We look after lawns for housing associations and schools. The machines stay ours, so we also pay for every repair. We want a robotic lawn mower that works inside a buried wire and charges itself.

1. Volume is 5,000 a year. We aim at €850 each, ex works, with battery.
2. It keeps a lawn of 2,500 m² cut every week, with a cut at least 375 mm wide.
3. Our staff set the cutting height without tools, from 25 mm or lower to 90 mm or higher.
4. It climbs a 40% slope.
5. It fits our van racks: at most 750 long, 600 wide and 300 mm high. It weighs at most 14 kg, and one person can carry it.
6. It uses the lithium-ion pack we stock: 18.15 V, 7.2 Ah, 62 x 152 x 54 mm, 0.9 kg. At a mean draw of 90 W it runs for 1.4 hours.
7. It backs onto our existing docks. Each has two spring contacts, 50 mm apart and 165 mm above the ground, and gives 21 V and 7 A. The boundary wire carries 8 kHz.
8. It meets IEC 60335-2-107. The blades stop within 2 s when someone stops the machine or lifts it, and it turns away from whatever it touches.
9. It stays outdoors from spring to autumn, in rain, sun and wet clippings.
10. Our staff change blades, wheels and battery on the lawn with hand tools.

We expect a maker of garden or household machines with the usual means: welding, sheet metal, machining, plastics, painting and final assembly in house or nearby, and regular suppliers of castings, forgings, extrusions, rubber, springs, motors and electronics.

# The design

**What the lawn asks**

1. *Loads.* I design for 12 kg, or 118 N. A 40% slope is 21.8°, so the pull is 118 × sin 21.8° = 44 N. A tenth of the weight as rolling resistance adds 12 N. On wheels of 105 mm radius that makes 56 × 0.105 / 2 = 2.9 N m each.

2. *Energy.* The pack holds 18.15 × 7.2 = 131 Wh, which gives 1.45 h at 90 W.

**A wide cut in a short machine**

3. *Two discs side by side.* One disc of 375 mm would reach 167 mm further along the machine than two small ones. With the front wheel ahead of it, the mower would be at least 840 mm long, over the limit of 750. Two discs stand 213 mm apart, and their blade tips sweep a radius of 104 mm. The cut spans 421 mm. The circles must not touch, so a strip of 5 mm stays between them on a straight pass. Random courses have to catch it.

4. *Two driven rear wheels and one caster.* The mower turns on the spot without a steering drive. The caster sweeps a radius of 82 mm and nests between the two cutting bowls. Two corner casters would have to stand ahead of the blades, with two sets of swivel bearings to maintain.

**Torque without a costly gearhead**

5. *Wheel drives.* A 25 W motor at 3,500 rpm gives 0.068 N m, so direct drive is out. Three spur stages, 12:50, 12:60 and 12:48, make 83.3:1. The wheel can turn at 42 rpm, or 0.46 m/s, with 4.2 N m rated and 9 peak. The price aim decides against bought planetary gearheads: the case and lid are moulded in PA6-GF30, the two slow gears are sintered, and the two small ones are metal injection moulded. At 9 N m the last mesh carries 9 / 0.024 = 375 N. On teeth of module 1 and 10 mm width, with a form factor of 0.245, that is about 150 MPa. The sintered grade's fatigue strength must still be set against it.

6. *Wheel bearings.* Two 6001 bearings stand 26 mm apart. If one wheel takes all 118 N, the outer bearing sees 118 × 49.5 / 26 = 225 N, about a tenth of its static rating.

**Blades that give way**

7. *Cutters.* Each disc sits directly on a 50 W motor at 3,000 rpm, which gives 0.16 N m. Four small blades swing on screws. They fold back from a stone, and one screw changes each. A rigid bar would pass the blow to the motor's bearings.

8. *Heat and water.* Each motor stands under a sealed cover. A moulded cover would hold the heat in, so it is a finned aluminium die casting behind a gap pad. I estimate a rise of 40 K at 12.5 W of loss.

**Changing height and riding over bumps**

9. *Links.* The deck hangs on a parallelogram of 140 mm links, which keeps the discs level from 20 to 100 mm. Vertical guides would collect clippings and could jam when lifted off centre.

10. *Height drive.* A knob turns an M12 x 1.75 screw. Its nut travels 22.8 mm, thirteen turns, while the deck moves 80 mm. With an estimated 3 kg of deck the nut carries up to about 108 N. The thread's lead angle is 3°, so it holds by friction. A motor would add a drive, a seal and a repair, so the price aim keeps this manual. The slider only rests on the nut, which leaves the deck free to rise over a bump at all but the highest setting.

**One dry hull**

11. *Chassis.* One PA6-GF30 moulding is the cover of the rear housing, the frame round the cutting motors and the seat of the caster's bearings. A welded frame with a separate box would need more joints and coating. Battery and main board lie in the rear housing, and the coils for the boundary wire in the nose. Foam gaskets close the hull, and screws through dry walls have bonded seals.

12. *Dock contacts.* Two nickel-plated bronze strips, 14 mm wide, hang over the chassis' rear edge from 154 to 177 mm above the ground. The dock reaches them through the open tail.

**A shell that feels**

13. *Floating shell.* The top is ASA, which keeps its colour in the sun. The skirt is PP, which takes knocks. Four sprung posts carry both. A knock leans the posts, a lift raises their plungers 6 mm, and Hall sensors read each. At the nose the shell gives 24 × sin 20° = 8 mm. Only the rear wheels brake, and at a friction of 0.5 I estimate that they slow it by a quarter of gravity. From the drives' full speed that would take 0.46² / (2 × 2.45) = 43 mm, and the mower would push on after contact. The gaps round the console allow no more stroke, and two rubber buffers end it. So the controller holds the speed to 0.15 m/s: 0.15² / (2 × 2.45) = 5 mm, which leaves 3 mm for the sensor's response and for wetter grass. Tests must show whether that is enough on the level. Nose down on a 40% slope it isn't: gravity pulls with 0.37 of the weight, against 0.25 of braking. The caster must brake too, and the mower go slower there. At the tail the shell gives only 24 × sin 12° = 5 mm, all used by the stop, so it must back at 0.1 m/s, which takes 2 mm.

14. *Stop and carry handle.* One red handle does both jobs: pressed or pulled, it brakes all four motors. Two springs of six active coils hold it midway, and about 3 N at its rear edge trips it. Carrying puts 120 N there, 90 mm behind the hinge. Two stop pins 44 mm behind the hinge take 120 × 90 / 44 = 245 N. Their lugs are still to be worked out for that.

**Making, at 5,000 a year**

- Injection moulding: shell, hull, deck, links, wheels and discs. The tools pay off at this volume, and bosses, ribs and bearing seats come with the part. Walls are mostly 2.5 to 3.5 mm, with draft.
- Die casting and paint: motor covers.
- Turning: shafts, height screw, caster spindle and axle. Bearing seats are ground.
- Sintering and metal injection moulding: the wheel drives' gears and the disc hubs.
- Stamping: blades and contacts. Heading: link pins. Bending: guard rods. Coiling: springs.
- Die cutting: foam gaskets. Pressing: key pad, ball sockets and bellows.
- Bought: motors, battery, touchscreen, sensors, bearings, seals, plugs, magnets and screws. Boards are made to our layout.

**Assembly**

1. Build both gearboxes on the bench and screw them into the rear housing.
2. Fit contacts, sockets, boards and upper link to the chassis. Plug in the drive leads, which hang in service loops, and close the hull.
3. Add the lower links and height drive, then the deck with its motors, discs and guard rods.
4. Add the caster. Plug in the cutting motors' leads from outside; each hangs in a loop for the deck's travel.
5. Fit console, knob, handle, lid, shell mounts and wheels.
6. Snap the shell onto its four posts. Put in the battery, close the hatch and test.

*Service:* a blade takes one screw. A wheel takes its snap cap and one M5 screw, but the shell has to be pulled off its four posts first, as the skirt's arch is narrower than the wheel. The battery takes four hatch screws, and its leads are long enough to draw it out before it is unplugged.

**Check against the brief**

1. Price: not costed; quotes must settle it before release. Moulded gearboxes, the manual height drive and the one-piece chassis serve it.
2. Cut width: met, 421 mm over the tips, or 416 without the middle strip. Weekly 2,500 m²: to be tested. One charge sweeps 0.416 × 0.15 × 5,040 s = about 315 m² before overlap, so the lawn takes at least eight charges a week.
3. Height: met, 20 to 100 mm, by hand.
4. Slope: torque met, 2.9 N m against 4.2 rated. Grip is to be tested; I estimate that it needs a friction of about 0.5 nose first, and 0.8 when it backs uphill or brakes nose down. Wet grass is unlikely to give 0.8, so each lug of the drive wheels ends in a bar 3.5 mm high and only 3 to 4 mm wide. A bar of 11 mm would press a third as hard. The narrow ones may mark the lawn, and whether they reach 0.8 is part of the test.
5. Size and mass: met, about 660 x 520 x 270 mm and 12 kg. One person can carry it, but it hangs nose down, as the handle is at the tail.
6. Pack and running time: met with a new pack, 1.45 h at 90 W. The margin is under 4%, so an aged pack falls short. Question to the buyer: may the running time fall as the pack ages? The mean draw is to be measured, as the cutting motors alone take 125 W at full load.
7. Dock: met on position. Its 21 V matches the full pack; charging is to be tested. Wire pickup: to be tested.
8. Standard and stopping time: to be tested. Obstacles: not met nose down on a 40% slope, where the caster needs a brake; elsewhere to be tested. Two weak spots are the short bumper stroke and the handle's front edge, where a press takes about 20 N. Springs of three coils would be twice as stiff and ask for 40 N; whether jolts trip the handle on the softer ones is to be tested.
9. Weather: to be tested.
10. Service: met for blades and battery. Wheels are to be tested, as the shell must come off first. The hatch screws form their thread in plastic, so careless refitting will wear it: their bosses need metal inserts, which aren't in the model yet.

**It may push on, trip on jolts or slip**

The slow speed leaves only 3 mm of bumper stroke at the nose and none at the tail, the soft handle springs may give way to jolts, and the narrow lugs may still not hold on wet grass. Tests of all three hold up its release, as people could be hurt: without grip it slides downhill into whatever it touches. The caster's brake and the lower speeds, which are still to be added, hold it up too. If jolts trip the handle, it needs a counterweight ahead of its hinge; if the lugs slip, the rear wheels need more of the weight.

design.py (build123d, millimetres) builds the pieces and their assembly, and ends with product, the parts list, where each made piece names the folder of its shop programs. Its other words: bodies: what moves as one, the first standing still; joins: how the copies of a body hold; joints: a tree, each at 0 in the pose drawn; stops: copies that meet at the end of a range; loops: pins that close a linkage; couples: gears, screws, belts and cables; rolls: how it runs on the floor; springs: their two ends; cables: drawn only; order: each copy with the way it comes from, and how far; show: about six seconds of the product at work; along: threaded on before the wire is fixed; bends: pressed aside as the other moves; yearly: how many are made in a year; spec: the ratings, loads, sizes and flows of such a product; drives: what moves each axis. Part 1 of 4:

FILE: design.py
"""Twin-disc robotic lawn mower. x forward, y to its left, z up; the origin is on the ground under the rear axle."""

import functools
import math
from bisect import bisect
from itertools import accumulate

from build123d import *


WALL = 3.0
THIN, SKIRT_WALL, SHELL_WALL = 2.5, 3.3, 3.5
DRAFT, SHUT_OFF = 1.5, 3.5  # the second where the halves of a mould shut on each other
CORNER, ROOT = WALL / 2, 1  # inside radius where two moulded walls meet, and at the root of a rib or boss
PILOT, CLEAR, BOSS = 3.1, 4.5, 8.6  # for the 3.9 thread-forming screw
SMALL_PILOT, SMALL_CLEAR, SMALL_BOSS = 2.3, 3.4, 6.6  # for the 2.9 screw
BEARING_GRIP = 0.08  # by which a moulded seat is smaller than its bearing; shoulders and clips keep every bearing in place
WASHER, WASHER_LIP = 1, 1.25  # of a bonded seal: the steel ring that is clamped, and the rubber lip that is squeezed

# Axes
AXLE_Z, WHEEL_R = 105, 105
SWIVEL_X, TRAIL, CASTER_R = 387, 26, 50
DISC_X, DISC_Y = 216, 106.5
CUT_HEIGHT, CUT_LOW, CUT_HIGH = 54, 20, 100

# Wheel arch and the seam on which the top shell lies
ARCH_X, ARCH_Z, SEAM_R = -4, 110, 144
ARCH_RINGS = [(212.5, 92, 0), (208, 116, 0), (199.5, 131, 0.035), (167, 146, 0.25)]  # y, radius, gain in y toward the front
SEAM = [(123, 178, 8), (340, 156.5, 300), (411, 148, 40), (462, 110, 14), (540, 110, 0)]  # x, z, corner radius
SEAM_GAP, WING_TIP_X, WING_TIP_Z = 0.4, -134, 178
# Skirt, from the nose back: x, y and top of the bumper band, then inset and height of the panel's edge, the shoulder and the facet
SKIRT_ROWS = [
    (489, 0, 94, 7, 101, 8, 102, 10, 121),
    (484, 62, 94, 7, 101, 9, 102, 12, 123),
    (468, 120, 95, 7, 102, 13, 103.5, 20, 134),
    (445, 169, 96, 7, 103, 17, 104.5, 30, 152),
    (414, 214, 97, 7.5, 105, 23, 114, 41, 160),
    (382, 242, 98, 15, 124, 36, 139, 49, 164),
    (343, 257, 99, 26, 144, 47, 153, 54, 170),
    (296, 260, 100, 34, 154, 50, 160, 55, 176),
    (235, 256, 101, 35, 161, 46, 166, 50, 182),
    (170, 252, 102, 37, 166, 45, 172, 49, 188),
    (109, 248, 103, 40, 171, 47, 177, 51, 194),
]
BAND_STEPS = [(1.1, -1.5), (3.5, 0.5), (3.7, 4), (6, 6)]  # inset, height over the band's top
TAIL = [(-171, 0, 500), (-163, 100, 300), (-153, 168, 80), (-138, 202, 30), (-121, 212, 30), (-80, 214, 0)]
TAIL_TOP = 112
HEM = [(-220, 97, 0), (-146, 97, 3), (-136, 66, 3), (-104, 66, 2), (-100.5, 115, 0)], [(104.5, 115, 0), (107.7, 59, 2), (445, 62, 10), (459, 70, 10), (540, 70, 0)]
ARCH_TOP = 212.5
SKIRT_OPENING = [(459, 0, 200), (452, 62, 100), (429, 111, 100), (384, 156, 80), (320, 178, 80), (262, 183, 80), (160, 183, 30), (122, 154, 30), (60, 124, 60), (-40, 110, 60), (-118, 104, 14), (-124, 76, 10), (-220, 76, 0)]
LABEL_X, LABEL_Z = (176, 230), (74, 90)
NOSE_RIBS, HEM_RIBS, BUMPER_RIBS = range(12, 133, 24), (146, 154, 298, 306), (14, 28, 54, 90)  # y, x, y
ARCH_SEAM = 147  # degrees from the front at which a seam crosses each wheel arch
SHELL_SCREWS = [(420, 134), (372, 172), (270, 192), (165, 191), (20, 130), (-70, 121)]
# Top shell, from the nose back: x, y, z of its edge, x and y of the section's inner end, width of the rounding
TOP_ROWS = [
    (476, 0, 112, 150, 0, 30), (472, 46, 112, 149, 8, 31), (460, 92, 112, 147, 16, 36), (439, 135, 120, 144, 24, 46),
    (410, 170, 134, 140, 32, 60), (373, 192, 144, 135, 40, 80), (324, 203, 151, 129, 47, 100), (265, 207, 157, 121, 53, 110),
    (207, 207, 163, 112, 58, 102), (158, 204, 170, 100, 60, 86), (117, 199, 185, 86, 59, 66), (81, 190, 211, 66, 55, 48),
    (40, 179, 236, 36, 46, 36), (-5, 170, 246, -5, 40, 30), (-54, 161, 237, -54, 40, 28), (-94, 151, 213, -94, 42, 27),
    (-123, 141, 181, -123, 46, 26), (-143, 131, 144, -143, 50, 26),
]
# Its crown, from the tail forward: x, height, fall at y = 100, y of the ridge, depth of the valley inside the ridge
CROWN_ROWS = [
    (-145, 166, 4, 88, 9), (-128, 199, 4, 88, 10), (-101, 234, 4, 88, 13), (-54, 262, 4.5, 91, 16), (0, 272, 5, 99, 18), (64, 271.5, 6.5, 113, 14),
    (121, 268, 8.5, 128, 8.5), (170, 264.5, 10, 142, 4), (225, 257.5, 11, 155, 0.8), (280, 249.5, 11, 165, 0), (340, 236.5, 10.5, 170, 0),
    (400, 219, 9, 170, 0), (440, 205, 8, 170, 0), (485, 187, 7, 170, 0),
]
VALLEY_WIDTH, FULLNESS, LEAN = 34, 2.2, 0.14
PANEL_X, PANEL_Y, PANEL_RISE = 414, 72, 2.6  # the raised panel on the bonnet
LIP_Z, LIP = 126, 6.4  # the nose flares at its lower edge; it doesn't tuck in again under the lip
TOP_OPENING = [(170, 0, 150), (164, 52, 80), (143, 87, 20), (62, 96, 25), (2, 58, 40), (-38, 52, 25), (-62, 63, 25), (-220, 78, 0)]
FLANGE_DEPTH, FLANGE_END = 26, -116
FASCIA_X, FASCIA_Z, FASCIA = 400, 174, 1.6  # the band that stands proud round the nose
MOUNTS = [(385, 100, 150), (-78, 90, 176)]  # x, y and the chassis' face there
BALL_Z, BEND_Z, SOCKET_D, LIFT = 46, 22, 15.2, 6
BUMP = [-20, 12]  # degrees that the posts lean when the nose or the tail meets something
BUFFER_AT, BUFFER_TURN = (406.9, 114.5, 141), 42.1  # a rubber buffer on each cheek of the nose box ends the nose's stroke
BUMP_SENSORS, BIG_MAGNET = [(385, 58), (-20, 76)], (15, 5)  # a three-axis Hall sensor under a magnet of the shell, at nose and tail

SHELL_BOSS_DEPTHS = [34, 30, 24, 24, 11.5, 18]
CAP_EAR, MOUNT_POCKET, BUMP_SEAT, SPIGOT = 17, 10, 11, 5.4
# Springs: wire, outside diameter, active coils, free and fitted length
HANDLE_SPRING, LIFT_SPRING, BUMP_SPRING = (1.2, 10, 6, 20, 17.5), (0.7, 13.4, 3, 20, 13.5), (1.8, 10.6, 9, 21.6, 21.6)  # the last is wound solid: 11 turns, ends unground
SPIGOT_D, POST_Z = BUMP_SPRING[1] - 2 * BUMP_SPRING[0] + 0.3, BUMP_SEAT + BUMP_SPRING[4]
SOCKET_MOUTH = 8  # the lip that holds the ball of 10 when the mower is lifted by its shell
MOUNT_SEAL, MOUNT_GLAND = (20, 1.5), (23.8, 1.15)  # the O-ring under each cap, and the diameter and depth of its seat
BEAD_R, BEAD_Z, BREATHER = 10.4, (7, 7.5, 8.5), 3  # the cap's bead, and the groove across it by which the bellows breathes and drains
BELLOWS_Z, BELLOWS_WALL, FOLD_BEND = (3, POST_Z + 3.8), 0.8, 0.9
FOLDS, FOLD_R, FOLD_Z, FOLD_PITCH = 4, (8.6, 13.8), 10.8, 5.6
BELLOWS = [(11, 8.6), *((FOLD_R[k % 2], FOLD_Z + k * FOLD_PITCH / 2) for k in range(2 * FOLDS)), (6, POST_Z + 0.7)]  # the middle of its wall

# Drive wheels, measured outward from their inner face
WHEEL_Y, WHEEL_W, RIM_R, LUGS = 151, 47, 86, 12
LUG = [(83, -10.9), (101.5, -10.8), (101.9, -2.8), (105.4, -2.2), (105.4, 2.2), (101.9, 2.8), (101.5, 10.8), (83, 10.9)]  # it ends in a narrow bar that bites into the turf
LUG_RAMP, HUB_Z, SPOKE_SCREW_R, WHEEL_WEB = 11, (13, 35), 62, 3.2
COVER = [(0, 55.5), (35, 55.5, 2), (36.5, 54.4, 2), (58, 53.6, 120), (74, 51, 2), (76, 49.5, 1), (104, 49.5)]  # radius, height
WINDOW = [(51, 0, 40), (47, 19, 6), (57.5, 41, 1.5), (67.5, 25, 60), (72, 0, 60)]
CAP_R, SHAFT_FLATS, FINGER = 22, 10, 180 / LUGS

# Gearbox, measured outward from its lid; y points up
GEARBOX_Y, GEARBOX_FLOOR = 92, 32.5
STAGES = [(0.6, 12, 50), (0.7, 12, 60), (1, 12, 48)]  # module, pinion, wheel
GEAR_LAYERS = [(3, 8), (9, 15), (17, 27)]
PINION_SHIFT, PIN_D, GEAR_BORE = 0.4, 4, 4.08
CENTRES = [m * (a + b) / 2 for m, a, b in STAGES]
PIN_Y = math.sqrt(CENTRES[2] ** 2 - (CENTRES[1] / 2) ** 2)
GEAR_AXES = [(0, PIN_Y - math.sqrt(CENTRES[0] ** 2 - (CENTRES[1] / 2) ** 2)), (-CENTRES[1] / 2, PIN_Y), (CENTRES[1] / 2, PIN_Y), (0, 0)]
LID_SCREWS, CASE_SCREWS = [(19, -26), (-19, -26), (0, 56)], [(19, -26), (-19, -26), (26, 30), (-26, 30)]
WHEEL_BEARINGS, SNOUT_END, MOTOR_SCREW_X = (29, 55), 70.5, 12.5

# Rear housing
TUB_Z, RIM_Z, TUB_Y, TUB_REAR, TUB_FRONT, TUB_RAKE = 62, 150, 130, -120, 31.5, 10
RIM = [(47, -131.5, 3), (47, 131.5, 3), (-121.5, 131.5, 25), (-121.5, -131.5, 25)]
RIM_SCREWS, FRONT_SCREW = [(38, 141), (-40, 141), (-88, 141), (-131, 58)], (59.5, 94)  # the front pair goes in from above, as the links lie under it
RIM_PEG, DOWEL = (-64, 141), 4  # pegs of this size locate the chassis on the housing, and the clevis under the chassis
# Foam gaskets: thickness, and the gap that they fill
HOUSING_GASKET, HATCH_GASKET, FLAT_GASKET, NOSE_GASKET = (2.5, 1.7), (4, 2.5), (1.6, 1.1), (3, 2)
RIM_FLANGE, FRONT_RIBS, GRIP_RIBS = 3.5, (28, 45), (-72, -81, -90)
BAY, BAY_TOP, STRAPS, BATTERY_PLUG = (-104.5, -42.5, -62, 90), 121, (-22, 50), (-78.5, 4)
CRADLE_TOP, HATCH_SEAL = 81, (3.4, 6.6)  # the rim that stiffens the hatch, and the gasket's edges outside the bay
HATCH = [(-33, -81, 8), (-33, 114, 8), (-113, 114, 16), (-113, -81, 5), (-100, -81, 2), (-100, -119, 4), (-48, -119, 4), (-48, -81, 2)]
HATCH_SCREWS = [(-50, -74), (-100, -74), (-50, 103), (-98, 103)]  # the hatch is screwed on
TAB_RIBS, KEYHOLE = (-60, -73.5, -87, -97), (-73.5, -109)
SWITCH_Y, SWITCH_Z, SWITCH_HOLE, SWITCH_GASKET = -36, 134.5, (27.9, 10.5), (0.8, 0.6)  # in the rear wall, reached through the open tail

# Chassis: the housing's cover, two beams round the mowing motors, and the nose box
CHASSIS_TOP, NOSE_TOP, BEAM_Z, NOSE_Z = 176, 150, 140, 128
NOSE = [(430, 0, 300), (427, 72, 100), (419, 101, 30), (391, 132, 30), (341, 134.3, 5.7)]
CHASSIS = [*NOSE[:-1], (348, 134, 30), (268, 172, 40), (166, 172, 30), (122, 135.5, 20), (-125.5, 135.5, 29)]
CHASSIS_OPENING = [(341, 96, 15), (262, 146, 30), (192, 146, 10), (170, 138, 4)]  # its rear corners are cut off, so that the edges where the link bay runs out lean
BAY_SIDE = 144.8  # of the link bay
# A cross rib keeps the top flat under the console's gasket. It hangs from beam to beam, and stands inside the console where the upper link passes
CROSS_RIB_X, CROSS_RIB_Y, CROSS_RIB_Z = 150, (124, 56), (150, 192)  # half length and end height of the hanging and of the standing part
BEAM_POCKET = [(341, 134.4, 3), (267, 169.3, 37), (167, 169.3, 27), (123, 132.8, 22), (51, 132.8, 2.4), (51, 104.7, 2.4), (126, 104.7, 10), (168, 148.7, 10), (263, 148.7, 33), (341, 99.3, 3)]
NOSE_SCREWS, NOSE_BOARD_SCREWS = [(355, 27), (355, 68), (355, 119), (411.5, 90), (416, 32)], [(372, 40), (402, 76)]
NOSE_COVER_Z = NOSE_Z - NOSE_GASKET[1]
BOARD_Z, BOARD_SCREWS = 160.5, [(20, 72), (-38, 72), (-97, 60)]
GROMMETS, GROMMET_HOLE = [(-98, -117, CHASSIS_TOP), (374, -58, NOSE_TOP)], 20  # the holes pass the leads' plugs
BULKHEAD, BULKHEAD_D = (-72, 119), 16  # the socket of each mowing motor's lead
VENT_AT, HARNESS_AT, CONTACT_AT = (-38, 119), (34.5, -37), (-111, 25)
CLIP_REACH, CLIP_FOOT = 9, 2  # of a P-clip
MOWER_LEAD, DRIVE_LEAD, NOSE_LEAD, BATTERY_LEAD = 7, 6, 5, 3.5  # outside diameters
LOOP_X, LOOP_Z = 178, 207  # the crown of each mowing motor's lead, which stays under the shell at the highest cut
# Plugs of the main board: x, y, height
PLUGS = {"battery": (-72, 4, 16), "thermistor": (-72, 30, 6), "charge": (-95, 0, 11), "left drive": (0, 22, 10), "right drive": (0, -22, 10), "left mower": (-56, 82, 10), "right mower": (-56, -82, 10),
         "nose": (-97, -82, 6), "keys": (19, -5, 6), "screen": (19, -24, 6), "modem": (19, -38, 6), "stop": (19, -50, 6), "height": (19, 7, 6)}
NOSE_PLUG, KEY_PLUG = GROMMETS[1][:2], (40, -31)

# Deck suspension
HINGE_X, HINGE_Z, LINK, LINK_DEPTH, LINK_WEB, HEX = 56, 118, 140, 14, 2.6, 10
HEX_PLAY, HEX_SLACK = 0.2, 2  # the bores are turned by the degrees of slack that the deck's weight takes up
UPPER_OFFSET, DECK_PIN_Z, LINK_PIN = (24, 30), 42, 6
KNUCKLES = {"wide": -38, "truss": 40, "upper": -18}  # y of the middle of each pinned knuckle
KNUCKLE_W, LUG_W = 40, 3.6
BRACKET_Y, BRACKET_SCREWS = 118.5, (72, 94)
CLAMP_Y, CLAMP_SCREW, CLAMP_PEGS = (-53, 6), (30, -23.5), [(30, -47), (30, 0)]
SCREW_PITCH, TRUNNION, SLIDER_H = 1.75, 6, 8
KNOB_X, KNOB_Y = 40, 41
HEIGHT_GEARS, HEIGHT_GEAR_Z, THRUST_WASHER = (1.5, 36, 36), (181, 189), 1.5
SCREW_JOURNAL, SCREW_COLLAR, SEAL_LEAD = 14, 17.6, (15, 2)  # the O-ring clears the thread, and rides up a cone of this angle and edge radius (ISO 3601-2)
HEIGHT_MAGNET, HEIGHT_SENSOR_X = (30, 14), 108  # along and over the upper link; the sensor reads it through the chassis
SCREW_X = KNOB_X + HEIGHT_GEARS[0] * (HEIGHT_GEARS[1] + HEIGHT_GEARS[2]) / 2
LINK_ANGLE, LINK_LOW, LINK_HIGH = (math.degrees(math.asin((HINGE_Z - DECK_PIN_Z - h) / LINK)) for h in (CUT_HEIGHT, CUT_LOW, CUT_HIGH))
LEVER_ANGLE = (LINK_LOW + LINK_HIGH) / 2
SLIDER_Z, SLIDER_LOW, SLIDER_HIGH = (HINGE_Z + (SCREW_X - HINGE_X) * math.tan(math.radians(LEVER_ANGLE - a)) for a in (LINK_ANGLE, LINK_LOW, LINK_HIGH))
NUT_BELOW, NUT_ABOVE = 3.5, 8
NUT_Z, NUT_LOW, NUT_HIGH = (z - SLIDER_H / 2 - NUT_ABOVE for z in (SLIDER_Z, SLIDER_LOW, SLIDER_HIGH))
DECK_PIN_X = HINGE_X + LINK * math.cos(math.radians(LINK_ANGLE))
CLEVIS_SCREWS, CLEVIS_PEGS, HOUSING_SCREW_Y = [(74, -29), (86, -7)], [(74, -7), (86, -29)], 25

# Deck, measured up from the blades
DECK = [(296, 0, 0), (402, 104, 10), (392, 152, 90), (370, 183, 80), (346, 202, 3), (346, 224, 6), (265, 237, 300), (185, 232, 300), (122, 219, 6), (110, 180, 30), (110, 34, 20), (145, 0, 0)]
CASTER_BAY_R, DECK_RIM = 91, 16
DECK_RIBS = (178, 252)  # x of the two that tie the bowls together
BOWL = [(0, 25), (38, 25, 2), (44, 17, 5), (95, 17, 4), (104, 3, 5), (146, 3, 8), (156, -4, 10), (270, -4)]  # radius, height of the underside
GUARD_SLOTS = [(384, 108), (381, 130), (373, 152), (361, 174)]
KIDNEY = (120, 142, 16, 18, 3)  # the recess ahead of each bowl: its radii, the angles of its middle and to each end, its depth
RODS = {"long": ((121, 187), (327, 209)), "middle": ((134, 200), (309, 219)), "short": ((150, 212), (291, 228))}
ROD_D, ROD_Z, ROD_BEND, ROD_TOP = 4, -7.5, 5, DECK_RIM + 3.5
MOTOR_Z, MOTOR_D, MOTOR_H, MOTOR_PCD = 28, 52, 48, 38
MOTOR_PLUG, GAP_PAD, COVER_WALL, COVER_TOP = 12, (2, 1.5), 2.2, MOTOR_H + 22  # the pad's thickness and the gap that it fills
SPINDLE_D, HUB_SEAT, LIMITER = 12, (10, 8.5), 6
COVER_EARS = [41 * math.cos(math.radians(40)), 41 * math.sin(math.radians(40))]
DISC = [(0, 8), (36, 8, 4), (45, 3, 5), (58, 3, 6), (63, 4.6, 6), (84, 2.6, 14), (96, 8)]  # radius, height of the underside
BLADE_PIVOTS = [(77, 0), (48, 90), (77, 180), (48, 270)]  # radius, angle
BLADE, BLADE_HOLE, PAD_Z = (35, 18, 0.6), 8.5, 0.8

# Caster
CASTER_HALF_W, TREAD_W, CASTER_AXLE_D, STUB_Y = 57.5, 24, 8, 73
TYRE_RIB = 1.5  # half the width of the rib that lies between the wheel's halves
GATE_DIMPLE = (6.6, 3.4, 0.3)  # radius of its place, diameter and depth: it sinks the gate's scar in the end of each half's hub
FORK_ROWS = [(34, -48, 24, 62.6, 6), (84, -46.5, 22.5, 61.3, 8), (104, -37, 20, 48, 14), (120, -19, 18, 22, 16)]  # z, x0, x1, half width, corner
SWIVEL_BEARINGS = (133, 159)
SWIVEL_TOP = SWIVEL_BEARINGS[1] + 7  # the tower ends at the upper bearing, so that the spindle's clip slides on from the side

# Console, lid and stop handle
CONSOLE_BASE = [(165, 0, 150), (160, 50, 60), (141, 87, 20), (8, 87, 18), (-8, 47, 8), (-102, 47, 8)]
CONSOLE = [(160, 0, 150), (155, 46, 60), (141, 76, 8), (62, 80, 14), (-3, 45, 8)]
BASE_TOP, FACE_Z, LID_TOP = 206, 230, 252
SEAL_Z = FACE_Z - 9  # of the O-ring round the knob's stem
CONSOLE_SCREWS = [(128, 94), (22, 94), (-30, 54), (-84, 54)]
CONSOLE_PILOT, COLLAR = CONSOLE_SCREWS[1], (7, 1.5)  # a collar round this pair of holes locates the console
LID = [(141, 76, 0), (62, 80, 14), (2, 47.5, 30), (-40, 40, 5)]
LID_HINGE, LID_OPEN, LID_LUGS, LID_PIN, LID_PIN_Y = (135, 245), 99, (57.5, 65.5), (3, 20), 52
SCREEN_X, SCREEN = 97, (54, 95)
KEYS_AT, KEY_RING, BACK_KEY, KEY_BOARD_Z = (34, -11), 17, (15.5, 15.5), 220
KEY_SHEET = [(-19.5, -19.5, 12), (22, -19.5, 12), (22, 22, 3), (-19.5, 22, 12)]  # of the key pad
KEY_SWITCH_H, KEY_PLAY = 2.5, 0.3  # of a PTS810 switch, and the gap over it
KEY_BOARD_SCREWS = [(56, 16), (56, -36), (14, 16), (14, -34)]
HANDLE = [(-46, 190, 0), (-48, 241, 9), (-120, 234.5, 15), (-131, 190, 0)]
HANDLE_Y, HANDLE_Z, FINGER_NOTCH = 54, 198, (34, 4)
# The handle hinges on a tongue under the lid, so that all of it is a button. Two springs hold it midway: a press or a pull trips it.
HANDLE_HINGE, HANDLE_STOP, HANDLE_SWING, HANDLE_SPRINGS = (-36, 215), (-80, 216.5), 6, (-16, -56)
TONGUE, HANDLE_SILL, SPRING_SEAT = (-58, -6, -36, 36), 209.6, BASE_TOP + HANDLE_SPRING[4]
HANDLE_PIN, HINGE_LUG_Y, STOP_LUG_Y, CONSOLE_EAR = (5, 16), 30.8, 43.5, 4.4
HANDLE_MAGNET, STOP_SENSOR = (-92, 6.5, 218), (11, 6, 8)  # the magnet passes the side of a turret that holds the sensor


def tan(degrees):
    return math.tan(math.radians(degrees))


def polar(radius, degrees):
    return radius * math.cos(math.radians(degrees)), radius * math.sin(math.radians(degrees))


def pairs(points):
    """Each point and its twin on the other side of the centre line."""
    return [(p[0], side * p[1], *p[2:]) for p in points for side in (1, -1)]


def both(half):
    """A whole outline from its left half, which is given from the front back."""
    return [*half, *((p[0], -p[1], *p[2:]) for p in reversed(half) if p[1])]


def oblong(x0, x1, y0, y1, radius=0):
    return [(x0, y0, radius), (x1, y0, radius), (x1, y1, radius), (x0, y1, radius)]


def hexagon(flats, x=0, y=0, turn=0):
    return [(x + u, y + v) for u, v in (polar(flats / math.sqrt(3), turn + 60 * k) for k in range(6))]


def outline(points, z=0, grow=0):
    """A closed wire through corners (x, y) or (x, y, radius), moved outward by grow."""
    spots = [Vector(p[0], p[1], z) for p in points]
    hand = math.copysign(1, sum(a.cross(b).Z for a, b in zip(spots, spots[1:] + spots[:1])))
    corners = []
    for k, spot in enumerate(spots):
        come, go = (spot - spots[k - 1]).normalized(), (spots[(k + 1) % len(spots)] - spot).normalized()
        turn = math.atan2(come.cross(go).Z, come.dot(go))
        out = Vector(come.Y + go.Y, -come.X - go.X).normalized() * hand
        spot += out * (grow / math.cos(turn / 2))
        radius = points[k][2] if len(points[k]) > 2 else 0
        if radius:
            convex = math.copysign(1, turn * hand)
            radius = max(radius + convex * grow, 0.25)
            reach = radius * abs(math.tan(turn / 2))
            corners.append((spot - come * reach, spot - out * (convex * radius * (1 / math.cos(turn / 2) - 1)), spot + go * reach))
        else:
            corners.append((spot,))
    edges = []
    for corner, following in zip(corners, corners[1:] + corners[:1]):
        if len(corner) > 1:
            edges.append(Edge.make_three_point_arc(*corner))
        if (corner[-1] - following[0]).length > 1e-6:
            edges.append(Edge.make_line(corner[-1], following[0]))
    return Wire(edges)


def prism(points, z0, z1, draft=0, grow=0):
    """An outline drawn from z0 to z1; with draft it narrows on the way."""
    if not draft:
        return Solid.extrude(Face(outline(points, z0, grow)), (0, 0, z1 - z0))
    return stack(points, [(z0, grow), (z1, grow - abs(z1 - z0) * tan(draft))])


def stack(points, levels):
    """One outline at several levels (z, grow), with straight flanks between them."""
    return Solid.make_loft([outline(points, z, grow) for z, grow in levels], ruled=True)


def across(points, y0, y1, draft=0, grow=0):
    """An outline in x and z, drawn from y0 to y1."""
    return Plane.XZ.location * prism(points, -y0, -y1, draft, grow)


def turned(points, x=0, y=0):
    """A profile (radius, z) revolved about an upright axis."""
    return Pos(x, y) * Solid.revolve(Face(Plane.XZ.location * outline(points)), 360, Axis.Z)


def peg(x, y, d, z0, z1, draft=0):
    """An upright round of diameter d at z0; with draft it narrows toward z1."""
    plane, height = Plane((x, y, z0), x_dir=(1, 0, 0), z_dir=(0, 0, z1 - z0)), abs(z1 - z0)
    return Solid.make_cone(d / 2, d / 2 - height * tan(draft), height, plane) if draft else Solid.make_cylinder(d / 2, height, plane)


def pilot(x, y, mouth, end, d=PILOT):
    """A cored hole for a thread-forming screw."""
    return peg(x, y, d, mouth, end, 0.55)


def cross_peg(x, z, d, y0, y1, draft=0):
    return Plane.XZ.location * peg(x, z, d, -y0, -y1, draft)


def rib(a, b, thickness, z0, z1, draft=0.6):
    """A wall from a to b that is as thick as given at z0 and thins toward z1."""
    a, b = Vector(*a), Vector(*b)
    side = Vector(a.Y - b.Y, b.X - a.X).normalized() * (thickness / 2)
    return prism([(p.X, p.Y) for p in (a - side, b - side, b + side, a + side)], z0, z1, draft)


def ease(t):
    t = min(max(t, 0), 1)
    return t * t * (3 - 2 * t)


def fair(knots, rows):
    """The natural cubic spline through rows of numbers, as a function of its knot value."""
    steps = [b - a for a, b in zip(knots, knots[1:])]
    bends = []
    for column in zip(*rows):
        slopes = [(b - a) / h for a, b, h in zip(column, column[1:], steps)]
        ratio, bend = [0], [0]
        for k in range(1, len(steps)):
            pivot = 2 * (steps[k - 1] + steps[k]) - steps[k - 1] * ratio[-1]
            ratio.append(steps[k] / pivot)
            bend.append((6 * (slopes[k] - slopes[k - 1]) - steps[k - 1] * bend[-1]) / pivot)
        bend.append(0)
        for k in range(len(steps) - 1, 0, -1):
            bend[k] -= ratio[k] * bend[k + 1]
        bends.append(bend)

    def at(value):
        k = min(max(bisect(knots, value) - 1, 0), len(steps) - 1)
        t = (value - knots[k]) / steps[k]
        return [(1 - t) * a + t * b - t * (1 - t) * steps[k] ** 2 / 6 * ((2 - t) * m[k] + (1 + t) * m[k + 1]) for a, b, m in zip(rows[k], rows[k + 1], bends)]

    return at


def hull(circles):
    """Corners of the outline that wraps circles (x, y, radius), given anticlockwise."""
    sides = []
    for (x0, y0, r0), (x1, y1, r1) in zip(circles, circles[1:] + circles[:1]):
        angle = math.atan2(y1 - y0, x1 - x0) - math.acos((r0 - r1) / math.hypot(x1 - x0, y1 - y0))
        sides.append(Vector(math.cos(angle), math.sin(angle)))
    return [(*tuple(Vector(x, y) + (a + b) * (r / (1 + a.dot(b))))[:2], r) for (x, y, r), a, b in zip(circles, sides[-1:] + sides, sides)]


def slot(a, b, width):
    a, b = Vector(*a), Vector(*b)
    along = (b - a).normalized() * (width / 2)
    side = Vector(-along.Y, along.X)
    return [(p.X, p.Y, width / 2 - 0.05) for p in (a - along - side, b + along - side, b + along + side, a - along + side)]


def band(points, inner, outer, z0, z1):
    """A flat ring that follows an outline."""
    return prism(points, z0, z1, grow=outer) - prism(points, z0, z1, grow=inner)


def crowned(solid, radius=CORNER):
    """A block or a room with the edges of its top rounded."""
    return solid.fillet(radius, solid.edges().group_by(Axis.Z)[-1])


def floored(room, radius=ROOT):
    """A pocket with the edges of its floor rounded."""
    return room.fillet(radius, room.edges().group_by(Axis.Z)[0])


def rooted(whole, parts, radius=CORNER, where=lambda middle: True):
    """A union or a cut of parts, with the edges rounded along which they meet."""
    return whole.fillet(radius, new_edges(*parts, combined=whole).filter_by(lambda e: where(e @ 0.5)))


def ribbed(body, features, radius=ROOT, where=lambda middle: True):
    """A body with ribs or bosses that are blended into it."""
    return rooted(body.fuse(*features), (body, *features), radius, where)


def cored(room, features, radius=ROOT):
    """A room less the ribs or bosses that stand in it, blended into its walls."""
    return rooted(room.cut(*features), (room, *features), radius)


def flatted(d, flats, z0, z1, draft=0):
    """A round with two flats."""
    return peg(0, 0, d, z0, z1, draft) & prism(oblong(-d, d, -flats / 2, flats / 2), z0, z1, draft)


def gear(module, teeth, z0, z1, shift=0):
    """Involute spur teeth of 20 degrees; the first stands on +x."""
    pitch, pressure = module * teeth / 2, math.radians(20)
    base, root, tip = pitch * math.cos(pressure), pitch + module * (shift - 1.25), pitch + module * (shift + 1)
    thickness = module * (math.pi / 2 + 2 * shift * math.tan(pressure) - 0.07)
    roll = lambda r: math.sqrt(max(r * r / base**2 - 1, 0))
    half = lambda r: math.degrees(thickness / (2 * pitch) + math.tan(pressure) - pressure - roll(r) + math.atan(roll(r)))
    low, edges = max(base, root), []
    for k in range(teeth):
        at = lambda r, side, tooth=k: (*polar(r, 360 * tooth / teeth + side * half(r)), z0)
        flank = [low, (low + tip) / 2, tip]
        edges += [Edge.make_three_point_arc(*(at(r, -1) for r in flank)), Edge.make_line(at(tip, -1), at(tip, 1)), Edge.make_three_point_arc(*(at(r, 1) for r in reversed(flank)))]
        if root < low:
            edges.append(Edge.make_three_point_arc(at(low, 1), (*polar(root, 360 * (k + 0.5) / teeth), z0), at(low, -1, k + 1)))
        else:
            edges.append(Edge.make_line(at(low, 1), at(low, -1, k + 1)))
    return Solid.extrude(Face(Wire(edges)), (0, 0, z1 - z0))


def meshed(phase, teeth, at, other_teeth, other_at):
    """The angle at which a gear stands to mesh with one that stands at phase."""
    way = math.degrees(math.atan2(other_at[1] - at[1], other_at[0] - at[0]))
    return way + 180 + ((way - phase) * teeth + 180) / other_teeth


# The shell

def seam_z(x):
    if x < SEAM[0][0]:
        return ARCH_Z + math.sqrt(SEAM_R**2 - (x - ARCH_X) ** 2)
    (x0, z0, _), (x1, z1, _) = next(pair for pair in zip(SEAM, SEAM[1:]) if x < pair[1][0])
    return z0 + (z1 - z0) * (x - x0) / (x1 - x0)


def under_seam(grow=0):
    """All that lies under the seam between top shell and skirt."""
    rear, front = 176, 30  # where the arc over the wheel begins and ends, in degrees
    corners = [(ARCH_X + u, ARCH_Z + v, SEAM_R) for u, v in (polar(SEAM_R / math.cos(math.radians((rear - front) / 2)), (rear + front) / 2),)]
    foot = ARCH_X - (SEAM_R + (ARCH_Z + 200) * math.sin(math.radians(rear))) / -math.cos(math.radians(rear))
    knee = ARCH_X + (SEAM_R - (SEAM[0][1] - ARCH_Z) * math.sin(math.radians(front))) / math.cos(math.radians(front))
    return across([(foot, -200), *corners, (knee, SEAM[0][1], 3.6), *SEAM[1:], (SEAM[-1][0], -200)], -320, 320, grow=grow)


def under_hem(lift=0):
    """All that lies under the skirt's lower edge and in its wheel arches."""
    rear, front = ([Vector(x, 320, z + lift) for x, z, _ in part] for part in HEM)
    crest = Vector((rear[-1].X + front[0].X) / 2, 320, ARCH_TOP + lift)
    chain = [*front, Vector(front[-1].X, 320, 0), Vector(rear[0].X, 320, 0), *rear]
    rim = Wire([Edge.make_three_point_arc(rear[-1], crest, front[0]), *(Edge.make_line(a, b) for a, b in zip(chain, chain[1:]))])
    return Solid.extrude(Face(rim), (0, -640, 0))


def skirt_front(wall):
    """The bumper band, side panels and nose, lofted through their creases."""
    rows = both(SKIRT_ROWS)
    rows = rows[len(SKIRT_ROWS):] + rows[:len(SKIRT_ROWS)]
    knots = [0, *accumulate(math.dist(a[:2], b[:2]) for a, b in zip(rows, rows[1:]))]
    table, rings = fair(knots, rows), []
    for s in knots:
        x, y, band, *creases = table(s)
        ahead, behind = table(s + 1), table(s - 1)
        inward = Vector(behind[1] - ahead[1], ahead[0] - behind[0]).normalized()
        levels = [(-0.2, 50), *((inset, band + up) for inset, up in BAND_STEPS), *zip(creases[::2], creases[1::2]), (creases[-2] + 12, 205)]
        ring = [Vector(x, y, z - 0.8 * wall) + inward * (inset + wall) for inset, z in levels]
        rings.append([Vector(x + wall + (p.Z - 58) * tan(DRAFT), p.Y, p.Z) for p in ring] if s in (0, knots[-1]) else ring)
    wires = [Wire([Edge.make_spline(list(ring), parameters=knots), Edge.make_line(ring[-1], ring[0])]) for ring in zip(*rings)]
    return Solid.make_loft(wires, ruled=True)


def skirt_arches(wall):
    wires = []
    for y, radius, gain in [*((-y + wall, r, -g) for y, r, g in ARCH_RINGS), *((y - wall, r, g) for y, r, g in reversed(ARCH_RINGS))]:
        radius -= wall * (0.9 if radius > 140 else 0.6 if radius > 120 else 0.3)
        u, v = polar(radius, 3)
        drop = v + ARCH_Z - 48 + wall
        legs = [Vector(ARCH_X + x, y + gain * x, ARCH_Z + z) for x, z in ((u, v), (u + drop * tan(3), v - drop), (-u - drop * tan(3), v - drop), (-u, v))]
        wires.append(Wire([Edge.make_three_point_arc(legs[-1], (ARCH_X, y, ARCH_Z + radius), legs[0]), *(Edge.make_line(p, q) for p, q in zip(legs, legs[1:]))]))
    return Solid.make_loft(wires, ruled=True)


def skirt_tail(wall):
    levels = [(46, 1.2), (TAIL_TOP - 3, 0), (TAIL_TOP - 1, -1.2), (TAIL_TOP + 1.5, -1.3), (TAIL_TOP + 3, -2.2)] if not wall else [(46 - wall, 1.2 - wall), (TAIL_TOP + 3 - wall, -wall - 0.3)]
    return stack(both(TAIL), levels)


@functools.cache
def skirt_body(wall=0):
    """The skirt's outer body, or the room that lies a wall's thickness inside it."""
    return (skirt_front(wall).fuse(skirt_arches(wall)) & under_seam(-wall)).fuse(skirt_tail(wall))


def screw_seat(x):
    """The floor of the skirt's pocket in which a boss of the top shell stands."""
    return round(min(seam_z(x - 8), seam_z(x + 8)) - 4)


def skirt_opening():
    return prism(both(SKIRT_OPENING), TAIL_TOP + 6, 260, -SHUT_OFF, grow=-5)


def label_recesses():
    """The shallow seat for the type label on each side, and the room outside it."""
    left = across(oblong(*LABEL_X, *LABEL_Z, 5), 240, 330) - skirt_front(0.7)
    return [left, left.mirror(Plane.XZ)]


def arch_seams():
    """A fine groove across the rear of each wheel arch."""
    slab = Pos(ARCH_X, 0, ARCH_Z) * Rot(0, -ARCH_SEAM, 0) * prism(oblong(95, SEAM_R + 5, -230, 230), -0.4, 0.4)
    return slab - skirt_arches(0.2)


def make_skirt():
    nose_x = fair([-SKIRT_ROWS[1][1], *(row[1] for row in SKIRT_ROWS[:5])], [row[:1] for row in (SKIRT_ROWS[1], *SKIRT_ROWS[:5])])
    side_y = fair([row[0] for row in SKIRT_ROWS[:4:-1]], [row[1:2] for row in SKIRT_ROWS[:4:-1]])
    with BuildPart() as skirt:
        cups = [peg(x, y, 15.4, screw_seat(x) - WALL, screw_seat(x) + 30, -1) for x, y in pairs(SHELL_SCREWS)]
        ribs = [rib((-175, y), (-152, y), 2, TAIL_TOP + 2, 98) for y in (0, *BUMPER_RIBS, *(-y for y in BUMPER_RIBS))]
        ribs += [rib((x, y), (x, y - math.copysign(8.5, y)), 2.4, 118, 58, 0.55) for x, y in pairs([(x, side_y(x)[0]) for x in HEM_RIBS])]
        add(skirt_body(), clean=False)
        add([rib((x - 3.5, y), (x + 0.9, y), 2.2, 64, 91) for x, y in pairs([(nose_x(y)[0], y) for y in NOSE_RIBS])], clean=False)
        add(skirt_opening(), mode=Mode.SUBTRACT, clean=False)
        add(skirt_body(SKIRT_WALL).cut(*cups, *ribs), mode=Mode.SUBTRACT, clean=False)
        add(under_hem(), mode=Mode.SUBTRACT, clean=False)
        add(label_recesses(), mode=Mode.SUBTRACT, clean=False)
        add(arch_seams(), mode=Mode.SUBTRACT, clean=False)
        for x, y in pairs(SHELL_SCREWS):
            add(peg(x, y, BOSS + 1.8, screw_seat(x), screw_seat(x) + 32, -1).fuse(peg(x, y, CLEAR + 1, screw_seat(x) - 4, screw_seat(x) + 1)), mode=Mode.SUBTRACT, clean=False)
    return skirt.part


CROWN = fair([row[0] for row in CROWN_ROWS], [row[1:] for row in CROWN_ROWS])


def crown_z(x, y):
    """Height of the top shell before its edge is rounded."""
    height, fall, ridge, valley = CROWN(x)
    panel = ease((PANEL_X + 8 - x - y * y / 900) / 16) * ease((PANEL_Y + 10 + (PANEL_X - x) * 0.25 - abs(y)) / 22) * ease((x - 300) / 110)
    return height - fall * (y / 100) ** 2 - valley * ease((ridge - abs(y)) / VALLEY_WIDTH) + PANEL_RISE * panel


def top_section(row, count):
    """Points across the top shell, from under its edge in to the console's opening."""
    x, y, base, inner_x, inner_y, width = row
    edge, span = Vector(x, y), math.dist((x, y), (inner_x, inner_y))
    way, fine = (Vector(inner_x, inner_y) - edge) / span, []
    lean = LEAN * (crown_z(x, y) - base)
    rounding = [(width * (1 - math.cos(k * math.pi / 160) ** (2 / FULLNESS)), math.sin(k * math.pi / 160) ** (2 / FULLNESS)) for k in range(80)]
    for inset, share in [(0, -k / 40) for k in range(8, 0, -1)] + rounding + [(width + (span - lean - width) * k / 120, 1) for k in range(121)]:
        spot = edge + way * (inset + lean * share)
        z = base + share * (crown_z(spot.X, spot.Y) - base)
        proud = LIP * ease((LIP_Z + 22 - z) / 30) * ease((x - 425) / 40) + FASCIA * ease((FASCIA_Z + 4 - z) / 8) * ease((x - FASCIA_X) / 14)
        fine.append(spot + Vector(0, 0, z) - way * proud)
    run = [0, *accumulate((b - a).length for a, b in zip(fine, fine[1:]))]
    marks = [run[-1] * (0.45 * k / count + 0.55 * (k / count) ** 2) for k in range(count)]
    return [fine[i] + (fine[i + 1] - fine[i]) * ((s - run[i]) / (run[i + 1] - run[i])) for s in marks for i in [bisect(run, s) - 1]] + fine[-1:]


@functools.cache
def top_body(wall=0):
    """All that lies under the top shell's outer face, or a wall's thickness inside it."""
    rows = [(r[0], -r[1], r[2], r[3], -r[4], r[5]) for r in reversed(TOP_ROWS[1:])] + TOP_ROWS
    table = fair(range(len(rows)), rows)
    net = [top_section(table(k / 3), 44) for k in range(3 * len(rows) - 2)]
    near = lambda items, k: items[min(k + 1, len(items) - 1)] - items[max(k - 1, 0)]
    net = [[p - near([other[j] for other in net], i).cross(near(section, j)).normalized() * wall for j, p in enumerate(section)] for i, section in enumerate(net)]
    return Solid.extrude(Face.make_surface_from_array_of_points(net, tol=0.15, min_deg=3, max_deg=3), (0, 0, -260))


def under_top(grow=0):
    """All that lies under the top shell's lower edge; the valley between the haunches hangs lower than the seam."""
    valley = across([(FLANGE_END, 290), (FLANGE_END + 4, 184), (140, 184), (140, 290)], -106, 106)
    return under_seam(SEAM_GAP + grow).fuse(prism(oblong(-220, -60, -330, 330), -190, WING_TIP_Z + grow)).cut(valley)


def console_opening(grow=0):
    return prism(both(TOP_OPENING), 280, 160, 2.5, grow=2 + grow)


def bump_magnets():
    """The face of each magnet that tells a knock."""
    return [(x, y, top + 3) for (x, y), top in zip(BUMP_SENSORS, (NOSE_TOP, CHASSIS_TOP))]


def top_room():
    """The room under the top shell outside the flange of its opening, rounded along the flange's root."""
    inside, flange = top_body(SHELL_WALL) & prism(oblong(WING_TIP_X, 600, -300, 300), 0, 300), console_opening(WALL)
    return rooted(inside.cut(flange), (inside, flange), SHELL_WALL / 2, lambda p: p.Z > WING_TIP_Z)


def make_top_shell():
    magnet, seat = BIG_MAGNET
    with BuildPart() as shell:
        under_flange = console_opening(WALL + 1) & Pos(0, 0, -FLANGE_DEPTH) * top_body(SHELL_WALL)
        bosses = [peg(x, y, BOSS, screw_seat(x), screw_seat(x) + 70, -0.6) for x, y in pairs(SHELL_SCREWS)]
        sockets = [peg(x, y, SOCKET_D + 4, z + BALL_Z - 4, z + 90, -0.6) for x, y, z in pairs(MOUNTS)]
        sockets += [peg(x, y, magnet + 3.6, z, z + 105, -0.6) for x, y, z in bump_magnets()]
        add(top_body(), clean=False)
        add(under_top().cut(*bosses, *sockets), mode=Mode.SUBTRACT, clean=False)
        add(cored(top_room(), sockets).cut(*bosses), mode=Mode.SUBTRACT, clean=False)
        add(under_flange, mode=Mode.SUBTRACT, clean=False)
        add(console_opening(), mode=Mode.SUBTRACT, clean=False)
        holes = [pilot(x, y, screw_seat(x), screw_seat(x) + depth) for (x, y, depth) in pairs([(*p, d) for p, d in zip(SHELL_SCREWS, SHELL_BOSS_DEPTHS)])]
        for x, y, z in pairs(MOUNTS):
            holes.append(peg(x, y, SOCKET_D - 0.05, z + BALL_Z - 5, z + BALL_Z + 3, 0.55).fuse(peg(x, y, SOCKET_D - 2.4, z + BALL_Z + 2, z + 90, 0.6) & top_body(SHELL_WALL - 0.6)))
        holes += [peg(x, y, magnet + 0.2, z - 1, z + seat, 0.55).fuse(peg(x, y, magnet - 0.6, z, z + 105, 0.55) & top_body(SHELL_WALL - 0.6)) for x, y, z in bump_magnets()]
        add(holes, mode=Mode.SUBTRACT, clean=False)
    return shell.part


def make_mount_socket():  # 85 Shore A
    with BuildPart() as socket:
        add(turned([(0, 7.2), (5.9, 7.2, 4), (6.2, 3), (SOCKET_D / 2 - 0.6, 3), (SOCKET_D / 2 - 0.13, 2.4), (SOCKET_D / 2 - 0.07, -4), (5.2, -4), (SOCKET_MOUTH / 2, -3.45), (SOCKET_MOUTH / 2, -2.5), (0, -2.5)]))
        Sphere(5.1, mode=Mode.SUBTRACT)
    return socket.part


# The close-wound bump spring is screwed three turns onto the spigots of plunger and post, which are 0.3 larger than its bore: it presses its own thread into them
def make_mount_plunger():  # its foot runs in the chassis' pocket and its stem in the cap
    r, seat = SPIGOT_D / 2, MOUNT_POCKET + BUMP_SEAT
    with BuildPart() as plunger:
        add(turned([(3.05, 0), (9.8 - ROOT, 0), (9.8, ROOT), (9.78, THIN), (5, THIN), (4.83, seat), (r, seat), (r, seat + SPIGOT - 0.6), (r - 0.6, seat + SPIGOT), (0, seat + SPIGOT),
                    (0, seat + SPIGOT - 2), (1.4, seat + SPIGOT - 2), (1.5, seat - THIN), (2.5, seat - THIN), (2.65, 3), (3.05, 3)]))
    return plunger.part


def make_mount_cap():
    low, crest, high = BEAD_Z
    with BuildPart() as cap:
        add(prism([(-CAP_EAR - 4, -4.5, 4), (0, -16, 14), (CAP_EAR + 4, -4.5, 4), (CAP_EAR + 4, 4.5, 4), (0, 16, 14), (-CAP_EAR - 4, 4.5, 4)], 0, THIN, DRAFT))
        add(turned([(0, -1.5), (9.6, -1.5), (9.9, -1), (9.9, THIN), (9.8, 3), (9.7, low), (BEAD_R, low + 0.1), (BEAD_R, crest), (9.7, high), (7.4, high), (7.3, BUMP_SEAT - 0.5), (0, BUMP_SEAT - 0.5)]))
        add(turned([(0, -2), (7.4, -2), (7.2, 6), (5.4, 6), (5.06, 6.4), (5.02, BUMP_SEAT), (0, BUMP_SEAT)]), mode=Mode.SUBTRACT)
        add(peg(0, BEAD_R, BREATHER, THIN, BUMP_SEAT), mode=Mode.SUBTRACT)
        with Locations((CAP_EAR, 0), (-CAP_EAR, 0)):
            Hole(SMALL_CLEAR / 2)
    return cap.part


def make_mount_bellows():  # 60 Shore A; its foot hooks under the cap's bead, and its neck over the post's collar
    (foot, top), (low, _, high) = BELLOWS_Z, BEAD_Z
    with BuildPart() as bellows:
        with BuildSketch(Plane.XZ):
            with BuildLine():
                FilletPolyline(BELLOWS, radius=FOLD_BEND)
                offset(amount=BELLOWS_WALL / 2)
            make_face()
        revolve()
        add(turned([(9.55, foot), (9.5, low), (BEAD_R, low), (BEAD_R, high + 0.3), (BEAD_R + 1.2, high + 0.3), (BEAD_R + 1.2, foot)]))
        add(turned([(5.4, POST_Z), (5.4, POST_Z + 2.3), (4, POST_Z + 2.7), (4, top), (7, top, 1), (7, POST_Z)]))
    return bellows.part

def make_ball_post():  # it lies along y, with its ball at the origin
    r, seat = SPIGOT_D / 2, POST_Z - BALL_Z
    foot = seat - SPIGOT
    with BuildPart() as post:
        Sphere(5, rotation=(90, 0, 0))
        with Locations(Plane.XZ):
            add(turned([(0, foot), (r - 0.6, foot), (r, foot + 0.6), (r, seat), (5.5, seat), (5.5, seat + 2.2), (3, seat + 3, 1), (3, -3), (0, -3)]))
            add([peg(0, 0, 3, foot, 2, 0.55), peg(0, 0, 8, 4.4, 6)], mode=Mode.SUBTRACT)  # the core, and a flat that sinks the gate
    return post.part


# Wheels and their drives

def lug_blank(end):
    """A lug before the ramp behind it is cut; it flares toward the wheel's middle."""
    return prism(LUG, WHEEL_W / 2, end, 2.5, grow=0.2)


def make_wheel():
    middle = WHEEL_W / 2
    ramp = lambda lift: turned([(RIM_R - 0.2, middle - lift - 0.6), (WHEEL_R + 1, middle - lift - LUG_RAMP), (WHEEL_R + 1, middle + lift + LUG_RAMP), (RIM_R - 0.2, middle + lift + 0.6)])
    with BuildPart() as wheel:
        inner, outer = ([(r, middle + side * WHEEL_WEB / 2, WHEEL_WEB / 2) for r in radii] for side, radii in ((-1, (9.3, RIM_R - 3.6)), (1, (RIM_R - 3.6, 17.2, 14.4, 9.3))))  # the web's rounded corners
        add(turned([(0, HUB_Z[0]), (9, HUB_Z[0]), *inner, (RIM_R - 3.2, 0), (RIM_R - 0.4, 0), (RIM_R, middle), (RIM_R - 0.4, WHEEL_W), (RIM_R - 3.2, WHEEL_W), *outer[:2],
                    (17.03, 41), (16.97, 46), (16.4, 47), (14.8, 47), *outer[2:], (9, HUB_Z[1]), (0, HUB_Z[1])]))
        for end, first in ((WHEEL_W, FINGER), (0, 0)):
            core = prism([p for p in LUG if abs(p[1]) > 10], end, middle, 1, grow=-3.3).cut(ramp(3.4), peg(0, 0, 2 * RIM_R + 0.6, -1, WHEEL_W + 1))
            with PolarLocations(0, LUGS, first):
                add(lug_blank(end).cut(ramp(0), core, peg(0, 0, 2 * RIM_R - 3, -1, WHEEL_W + 1)))
        with PolarLocations(0, 6, 30):
            add([rib((8, 0), (RIM_R - 2, 0), 2.2, middle, HUB_Z[0] + 1), rib((16, 0), (RIM_R - 2, 0), 2.2, middle, HUB_Z[1] + 1)])
        add(flatted(12.12, SHAFT_FLATS + 0.14, 0, WHEEL_W), mode=Mode.SUBTRACT)
        with PolarLocations(SPOKE_SCREW_R, 3):
            Hole(CLEAR / 2)
    return wheel.part


def make_wheel_cover():
    window = both(WINDOW)
    face = lambda drop: turned([(0, 30), *((p[0], p[1] - drop, *p[2:]) for p in COVER), (COVER[-1][0], 30)])
    star = [polar(r, 360 / LUGS * k + a) for k in range(LUGS) for r, a in ((78, -9.8), (100.7, -6.2), (100.7, 6.2), (78, 9.8))]
    screws = [polar(SPOKE_SCREW_R, 120 * k - FINGER) for k in range(3)]
    with BuildPart() as cover:
        add(face(0) & prism(star, 30, 60))
        with PolarLocations(0, 3, 60 - FINGER):
            add(stack(window, [(46, -3), (56, 1)]), mode=Mode.SUBTRACT)
        dishes = [Rot(0, 0, 60 - FINGER + 120 * k) * stack(window, [(43.5, -1.4), (55, 3.2)]) for k in range(3)]
        bosses = [peg(*at, BOSS - 0.4, (WHEEL_W + WHEEL_WEB) / 2, 56, -0.6) for at in screws]
        add(face(THIN).cut(*dishes, *bosses).fuse(peg(0, 0, 220, 20, (WHEEL_W + WHEEL_WEB) / 2)), mode=Mode.SUBTRACT)
        add([peg(*at, BOSS - 0.4, (WHEEL_W + WHEEL_WEB) / 2, 31, -0.6) for at in screws])
        add([pilot(*at, (WHEEL_W + WHEEL_WEB) / 2, 50) for at in screws], mode=Mode.SUBTRACT)
        Hole(CAP_R + 0.4)
    return cover.part


CAP_BEAD = (CAP_R + 0.75, 52.65)  # snaps behind the cover's edge


def make_wheel_cap():
    with BuildPart() as cap:
        add(turned([(0, 56), (CAP_R, 55.8, 1), (CAP_R + 0.2, 53.15), CAP_BEAD, (CAP_R, 50), (20.6, 50), (20.4, 53.5), (16.5, 53.5), (16.3, WHEEL_W), (14.9, WHEEL_W), (14.7, 53.5), (0, 53.7)]))
    return cap.part


SHAFT_GROOVE, SHAFT_ROOT = (GEAR_LAYERS[2][0] - 1.2, GEAR_LAYERS[2][0] - 0.1), 8  # for a DIN 6799 8 clip
SHAFT_START, SHAFT_END = GEAR_LAYERS[2][0] - 3.5, WHEEL_Y - GEARBOX_Y + HUB_Z[1] - 0.5
SHAFT_COLLAR, SHAFT_THREAD, SHAFT_HOLE = (WHEEL_BEARINGS[1] + 8, WHEEL_Y - GEARBOX_Y + HUB_Z[0]), 13, 16
SHAFT_SEAT, SEAL_TRACK, GEAR_HUB = 12.01, 15, WHEEL_BEARINGS[0] - 0.1  # collar and gear hub shut both bearings in
WHEEL_SHAFT = [(0, SHAFT_START), (5.5, SHAFT_START), (SHAFT_SEAT / 2, SHAFT_START + 0.5), (SHAFT_SEAT / 2, SHAFT_COLLAR[0]), (SEAL_TRACK / 2, SHAFT_COLLAR[0]), (SEAL_TRACK / 2, SHAFT_COLLAR[1] - 0.8), (7.1, SHAFT_COLLAR[1]),
               (SHAFT_SEAT / 2, SHAFT_COLLAR[1]), (SHAFT_SEAT / 2, SHAFT_END - 0.5), (5.5, SHAFT_END), (0, SHAFT_END)]
SHAFT_FLAT_SPANS = [(SHAFT_START, GEAR_HUB), (SHAFT_COLLAR[1], SHAFT_END)]


def make_wheel_shaft():
    with BuildPart() as shaft:
        add(turned(WHEEL_SHAFT))
        add(turned(oblong(SHAFT_ROOT / 2, 8, *SHAFT_GROOVE)), mode=Mode.SUBTRACT)
        for z0, z1 in SHAFT_FLAT_SPANS:
            add([prism(oblong(-8, 8, side * SHAFT_FLATS / 2, side * 8), z0, z1) for side in (1, -1)], mode=Mode.SUBTRACT)
        with Locations((0, 0, SHAFT_END)):  # M5
            add(turned([(0, 0), (2.8, 0), (2.5, -0.3), (2.5, -SHAFT_THREAD), (2.1, -SHAFT_THREAD), (2.1, -SHAFT_HOLE), (0, -SHAFT_HOLE - 1.26)]), mode=Mode.SUBTRACT)
    return shaft.part


def gearbox_outline():
    return hull([(0, 0, 26.5), (*GEAR_AXES[2], 23.2), (*GEAR_AXES[1], 23.2)])


def gearbox_face():
    """The face that lies on the housing's side wall, which has one degree of draft."""
    return Pos(0, 0, TUB_Y - WALL + (AXLE_Z - TUB_Z) * tan(1) - GEARBOX_Y) * Rot(1, 0, 0)


def make_gearbox_case():
    with BuildPart() as case:
        ears = [prism(slot((x, y), (x * 0.8, y * 0.8), BOSS), 0, 40, 0.8) for x, y in LID_SCREWS]
        add(ribbed(prism(gearbox_outline(), 0, 40, 0.8, grow=THIN + 0.5), ears, THIN / 2, lambda p: 1 < p.Z < 39))
        add(gearbox_face() * peg(0, 0, 200, 0, 20), mode=Mode.SUBTRACT)
        bosses = [peg(*GEAR_AXES[1], 8.6, GEARBOX_FLOOR + 1, GEAR_LAYERS[2][0] - 0.7, 0.8), peg(*GEAR_AXES[2], 8.6, GEARBOX_FLOOR + 1, GEAR_LAYERS[2][1] + 0.8, 0.8)]
        bosses += [peg(x, y, BOSS, GEARBOX_FLOOR + 1, 22.5, 0.8) for x, y in CASE_SCREWS[2:]]
        room = cored(crowned(prism(gearbox_outline(), 0, GEARBOX_FLOOR, 0.8, grow=0.5), THIN / 2), bosses)
        add(cored(room, [peg(0, 0, 33.9, GEARBOX_FLOOR + 1, WHEEL_BEARINGS[0], 3)], WALL), mode=Mode.SUBTRACT)
        add(gearbox_face() * turned([(0, 1), (0, -1.5), (19.8, -1.5, 0.4), (20, 1)]), mode=Mode.SUBTRACT)  # for an O-ring 35 x 2, round the snout's root
        add(peg(0, 0, 33.9, GEARBOX_FLOOR, SNOUT_END, 0.6))
        fillet(case.edges(Select.LAST).sort_by(Axis.Z)[0], ROOT)
        (inner, outer), seat = WHEEL_BEARINGS, (28 - BEARING_GRIP) / 2
        add(turned([(0, inner), (14.4, inner), (seat, inner + 0.6), (seat, inner + 8), (12.7, inner + 8), (12.9, outer), (seat, outer), (seat, outer + 7), (14.4, outer + 8.2), (14.95, outer + 8.2), (15.07, SNOUT_END - 0.6), (15.3, SNOUT_END), (0, SNOUT_END)]), mode=Mode.SUBTRACT)  # 6001 seats
        add([peg(*at, PIN_D - 0.03, 27.5, 34.5) for at in GEAR_AXES[1:3]] + [peg(*GEAR_AXES[1], PIN_D + 0.3, 16, 27.5, 0.6)], mode=Mode.SUBTRACT)
        add([pilot(x, y, mouth, end) for x, y in LID_SCREWS for mouth, end in ((0, 17), (38, 19))] + [pilot(x, y, 38, 24.5) for x, y in CASE_SCREWS[2:]], mode=Mode.SUBTRACT)
    return case.part


def make_gearbox_lid():
    x, y = GEAR_AXES[0]
    with BuildPart() as lid:
        add([prism(gearbox_outline(), 0, -THIN, DRAFT, grow=THIN + 0.5), *(peg(u, v, BOSS + 0.6, 0, -THIN, DRAFT) for u, v in LID_SCREWS)])
        add(band(gearbox_outline(), -0.9, 0.35, 0, 2))
        add([peg(*GEAR_AXES[1], 8.6, 0, GEAR_LAYERS[0][0] - 0.3, 1), peg(*GEAR_AXES[2], 8.6, 0, GEAR_LAYERS[1][0] - 0.3, 1)])
        add([peg(*at, PIN_D + 0.05, -0.65, 6.5) for at in GEAR_AXES[1:3]] + [peg(*GEAR_AXES[2], PIN_D + 1, 9, 6.5, 10)], mode=Mode.SUBTRACT)
        with Locations((x, y)):
            Hole(6.05)
        with Locations((x + MOTOR_SCREW_X, y), (x - MOTOR_SCREW_X, y)):
            Hole(SMALL_CLEAR / 2)
        with Locations(*LID_SCREWS):
            Hole(CLEAR / 2)
    return lid.part


def motor_flat(z0, z1, play=0):
    return peg(0, 0, 3 + play, z0, z1) & prism(oblong(-2, 1.1 + play / 2, -2, 2), z0, z1)


def make_motor_pinion():
    with BuildPart() as pinion:
        add(gear(*STAGES[0][:2], GEAR_LAYERS[0][0] - 0.5, GEAR_LAYERS[0][1] + 0.4, PINION_SHIFT))
        add(motor_flat(0, 10, 0.08), mode=Mode.SUBTRACT)
    return pinion.part


def make_first_gear():
    z0, z1 = GEAR_LAYERS[0]
    with BuildPart() as first:
        add([gear(STAGES[0][0], STAGES[0][2], z0, z1, -PINION_SHIFT), gear(*STAGES[1][:2], z1, GEAR_LAYERS[2][0] - 1, PINION_SHIFT)])
        add(turned([(4.4, z0), (4.7, z0 + 2.4), (11.7, z0 + 2.4), (12, z0)]), mode=Mode.SUBTRACT)
        Hole(GEAR_BORE / 2)
    return first.part


def make_second_gear():
    z0, z1 = GEAR_LAYERS[1]
    with BuildPart() as second:
        add([gear(STAGES[1][0], STAGES[1][2], z0, z1, -PINION_SHIFT), gear(*STAGES[2][:2], z1, GEAR_LAYERS[2][1] + 0.5, PINION_SHIFT)])
        Hole(GEAR_BORE / 2)
    return second.part


def make_output_gear():
    with BuildPart() as output:
        add([gear(STAGES[2][0], STAGES[2][2], *GEAR_LAYERS[2], -PINION_SHIFT), peg(0, 0, 16.6, GEAR_LAYERS[2][1], GEAR_HUB)])
        add(flatted(12.12, SHAFT_FLATS + 0.12, 0, 30), mode=Mode.SUBTRACT)
    return output.part


def make_drive_motor():
    with BuildPart() as motor:
        add(turned([(1.6, 1.5), (6, 1.5), (6, 0), (21, 0, 1), (21, -45, 2), (0, -45), (0, -38), (12.5, -38), (12.5, -8), (1.6, -8)]))
        add([peg(side * MOTOR_SCREW_X, 0, 3, 0, -5) for side in (1, -1)], mode=Mode.SUBTRACT)
    return motor.part


def make_drive_rotor():
    with BuildPart() as rotor:
        add([peg(0, 0, 24.4, -37.8, -8.2), peg(0, 0, 3, -9, THIN + GEAR_LAYERS[0][0] - 0.5), motor_flat(0, THIN + GEAR_LAYERS[0][1] + 0.4)])
    return rotor.part


# The caster

def make_caster_half():
    seat, bore = CASTER_R - 4, CASTER_AXLE_D / 2 + 0.12
    with BuildPart() as half:
        add(turned([(bore + 0.35, 30), (bore, 44), (bore, CASTER_HALF_W), (9, CASTER_HALF_W), (9.3, 56.5), (21.5, 56.5, 6), (24.5, 34, 36), (seat - 0.2, 13, 3), (seat, TYRE_RIB),
                    (seat - 2.7, TYRE_RIB), (seat - 2.9, 11.9, 1), (21.9, 32.7, 38), (19.2, 53.8, 3.4), (7.3, 53.8), (6.9, 30)]))
        x, d, depth = GATE_DIMPLE
        add(peg(x, 0, d, CASTER_HALF_W, CASTER_HALF_W - depth, 15), mode=Mode.SUBTRACT)
    return half.part
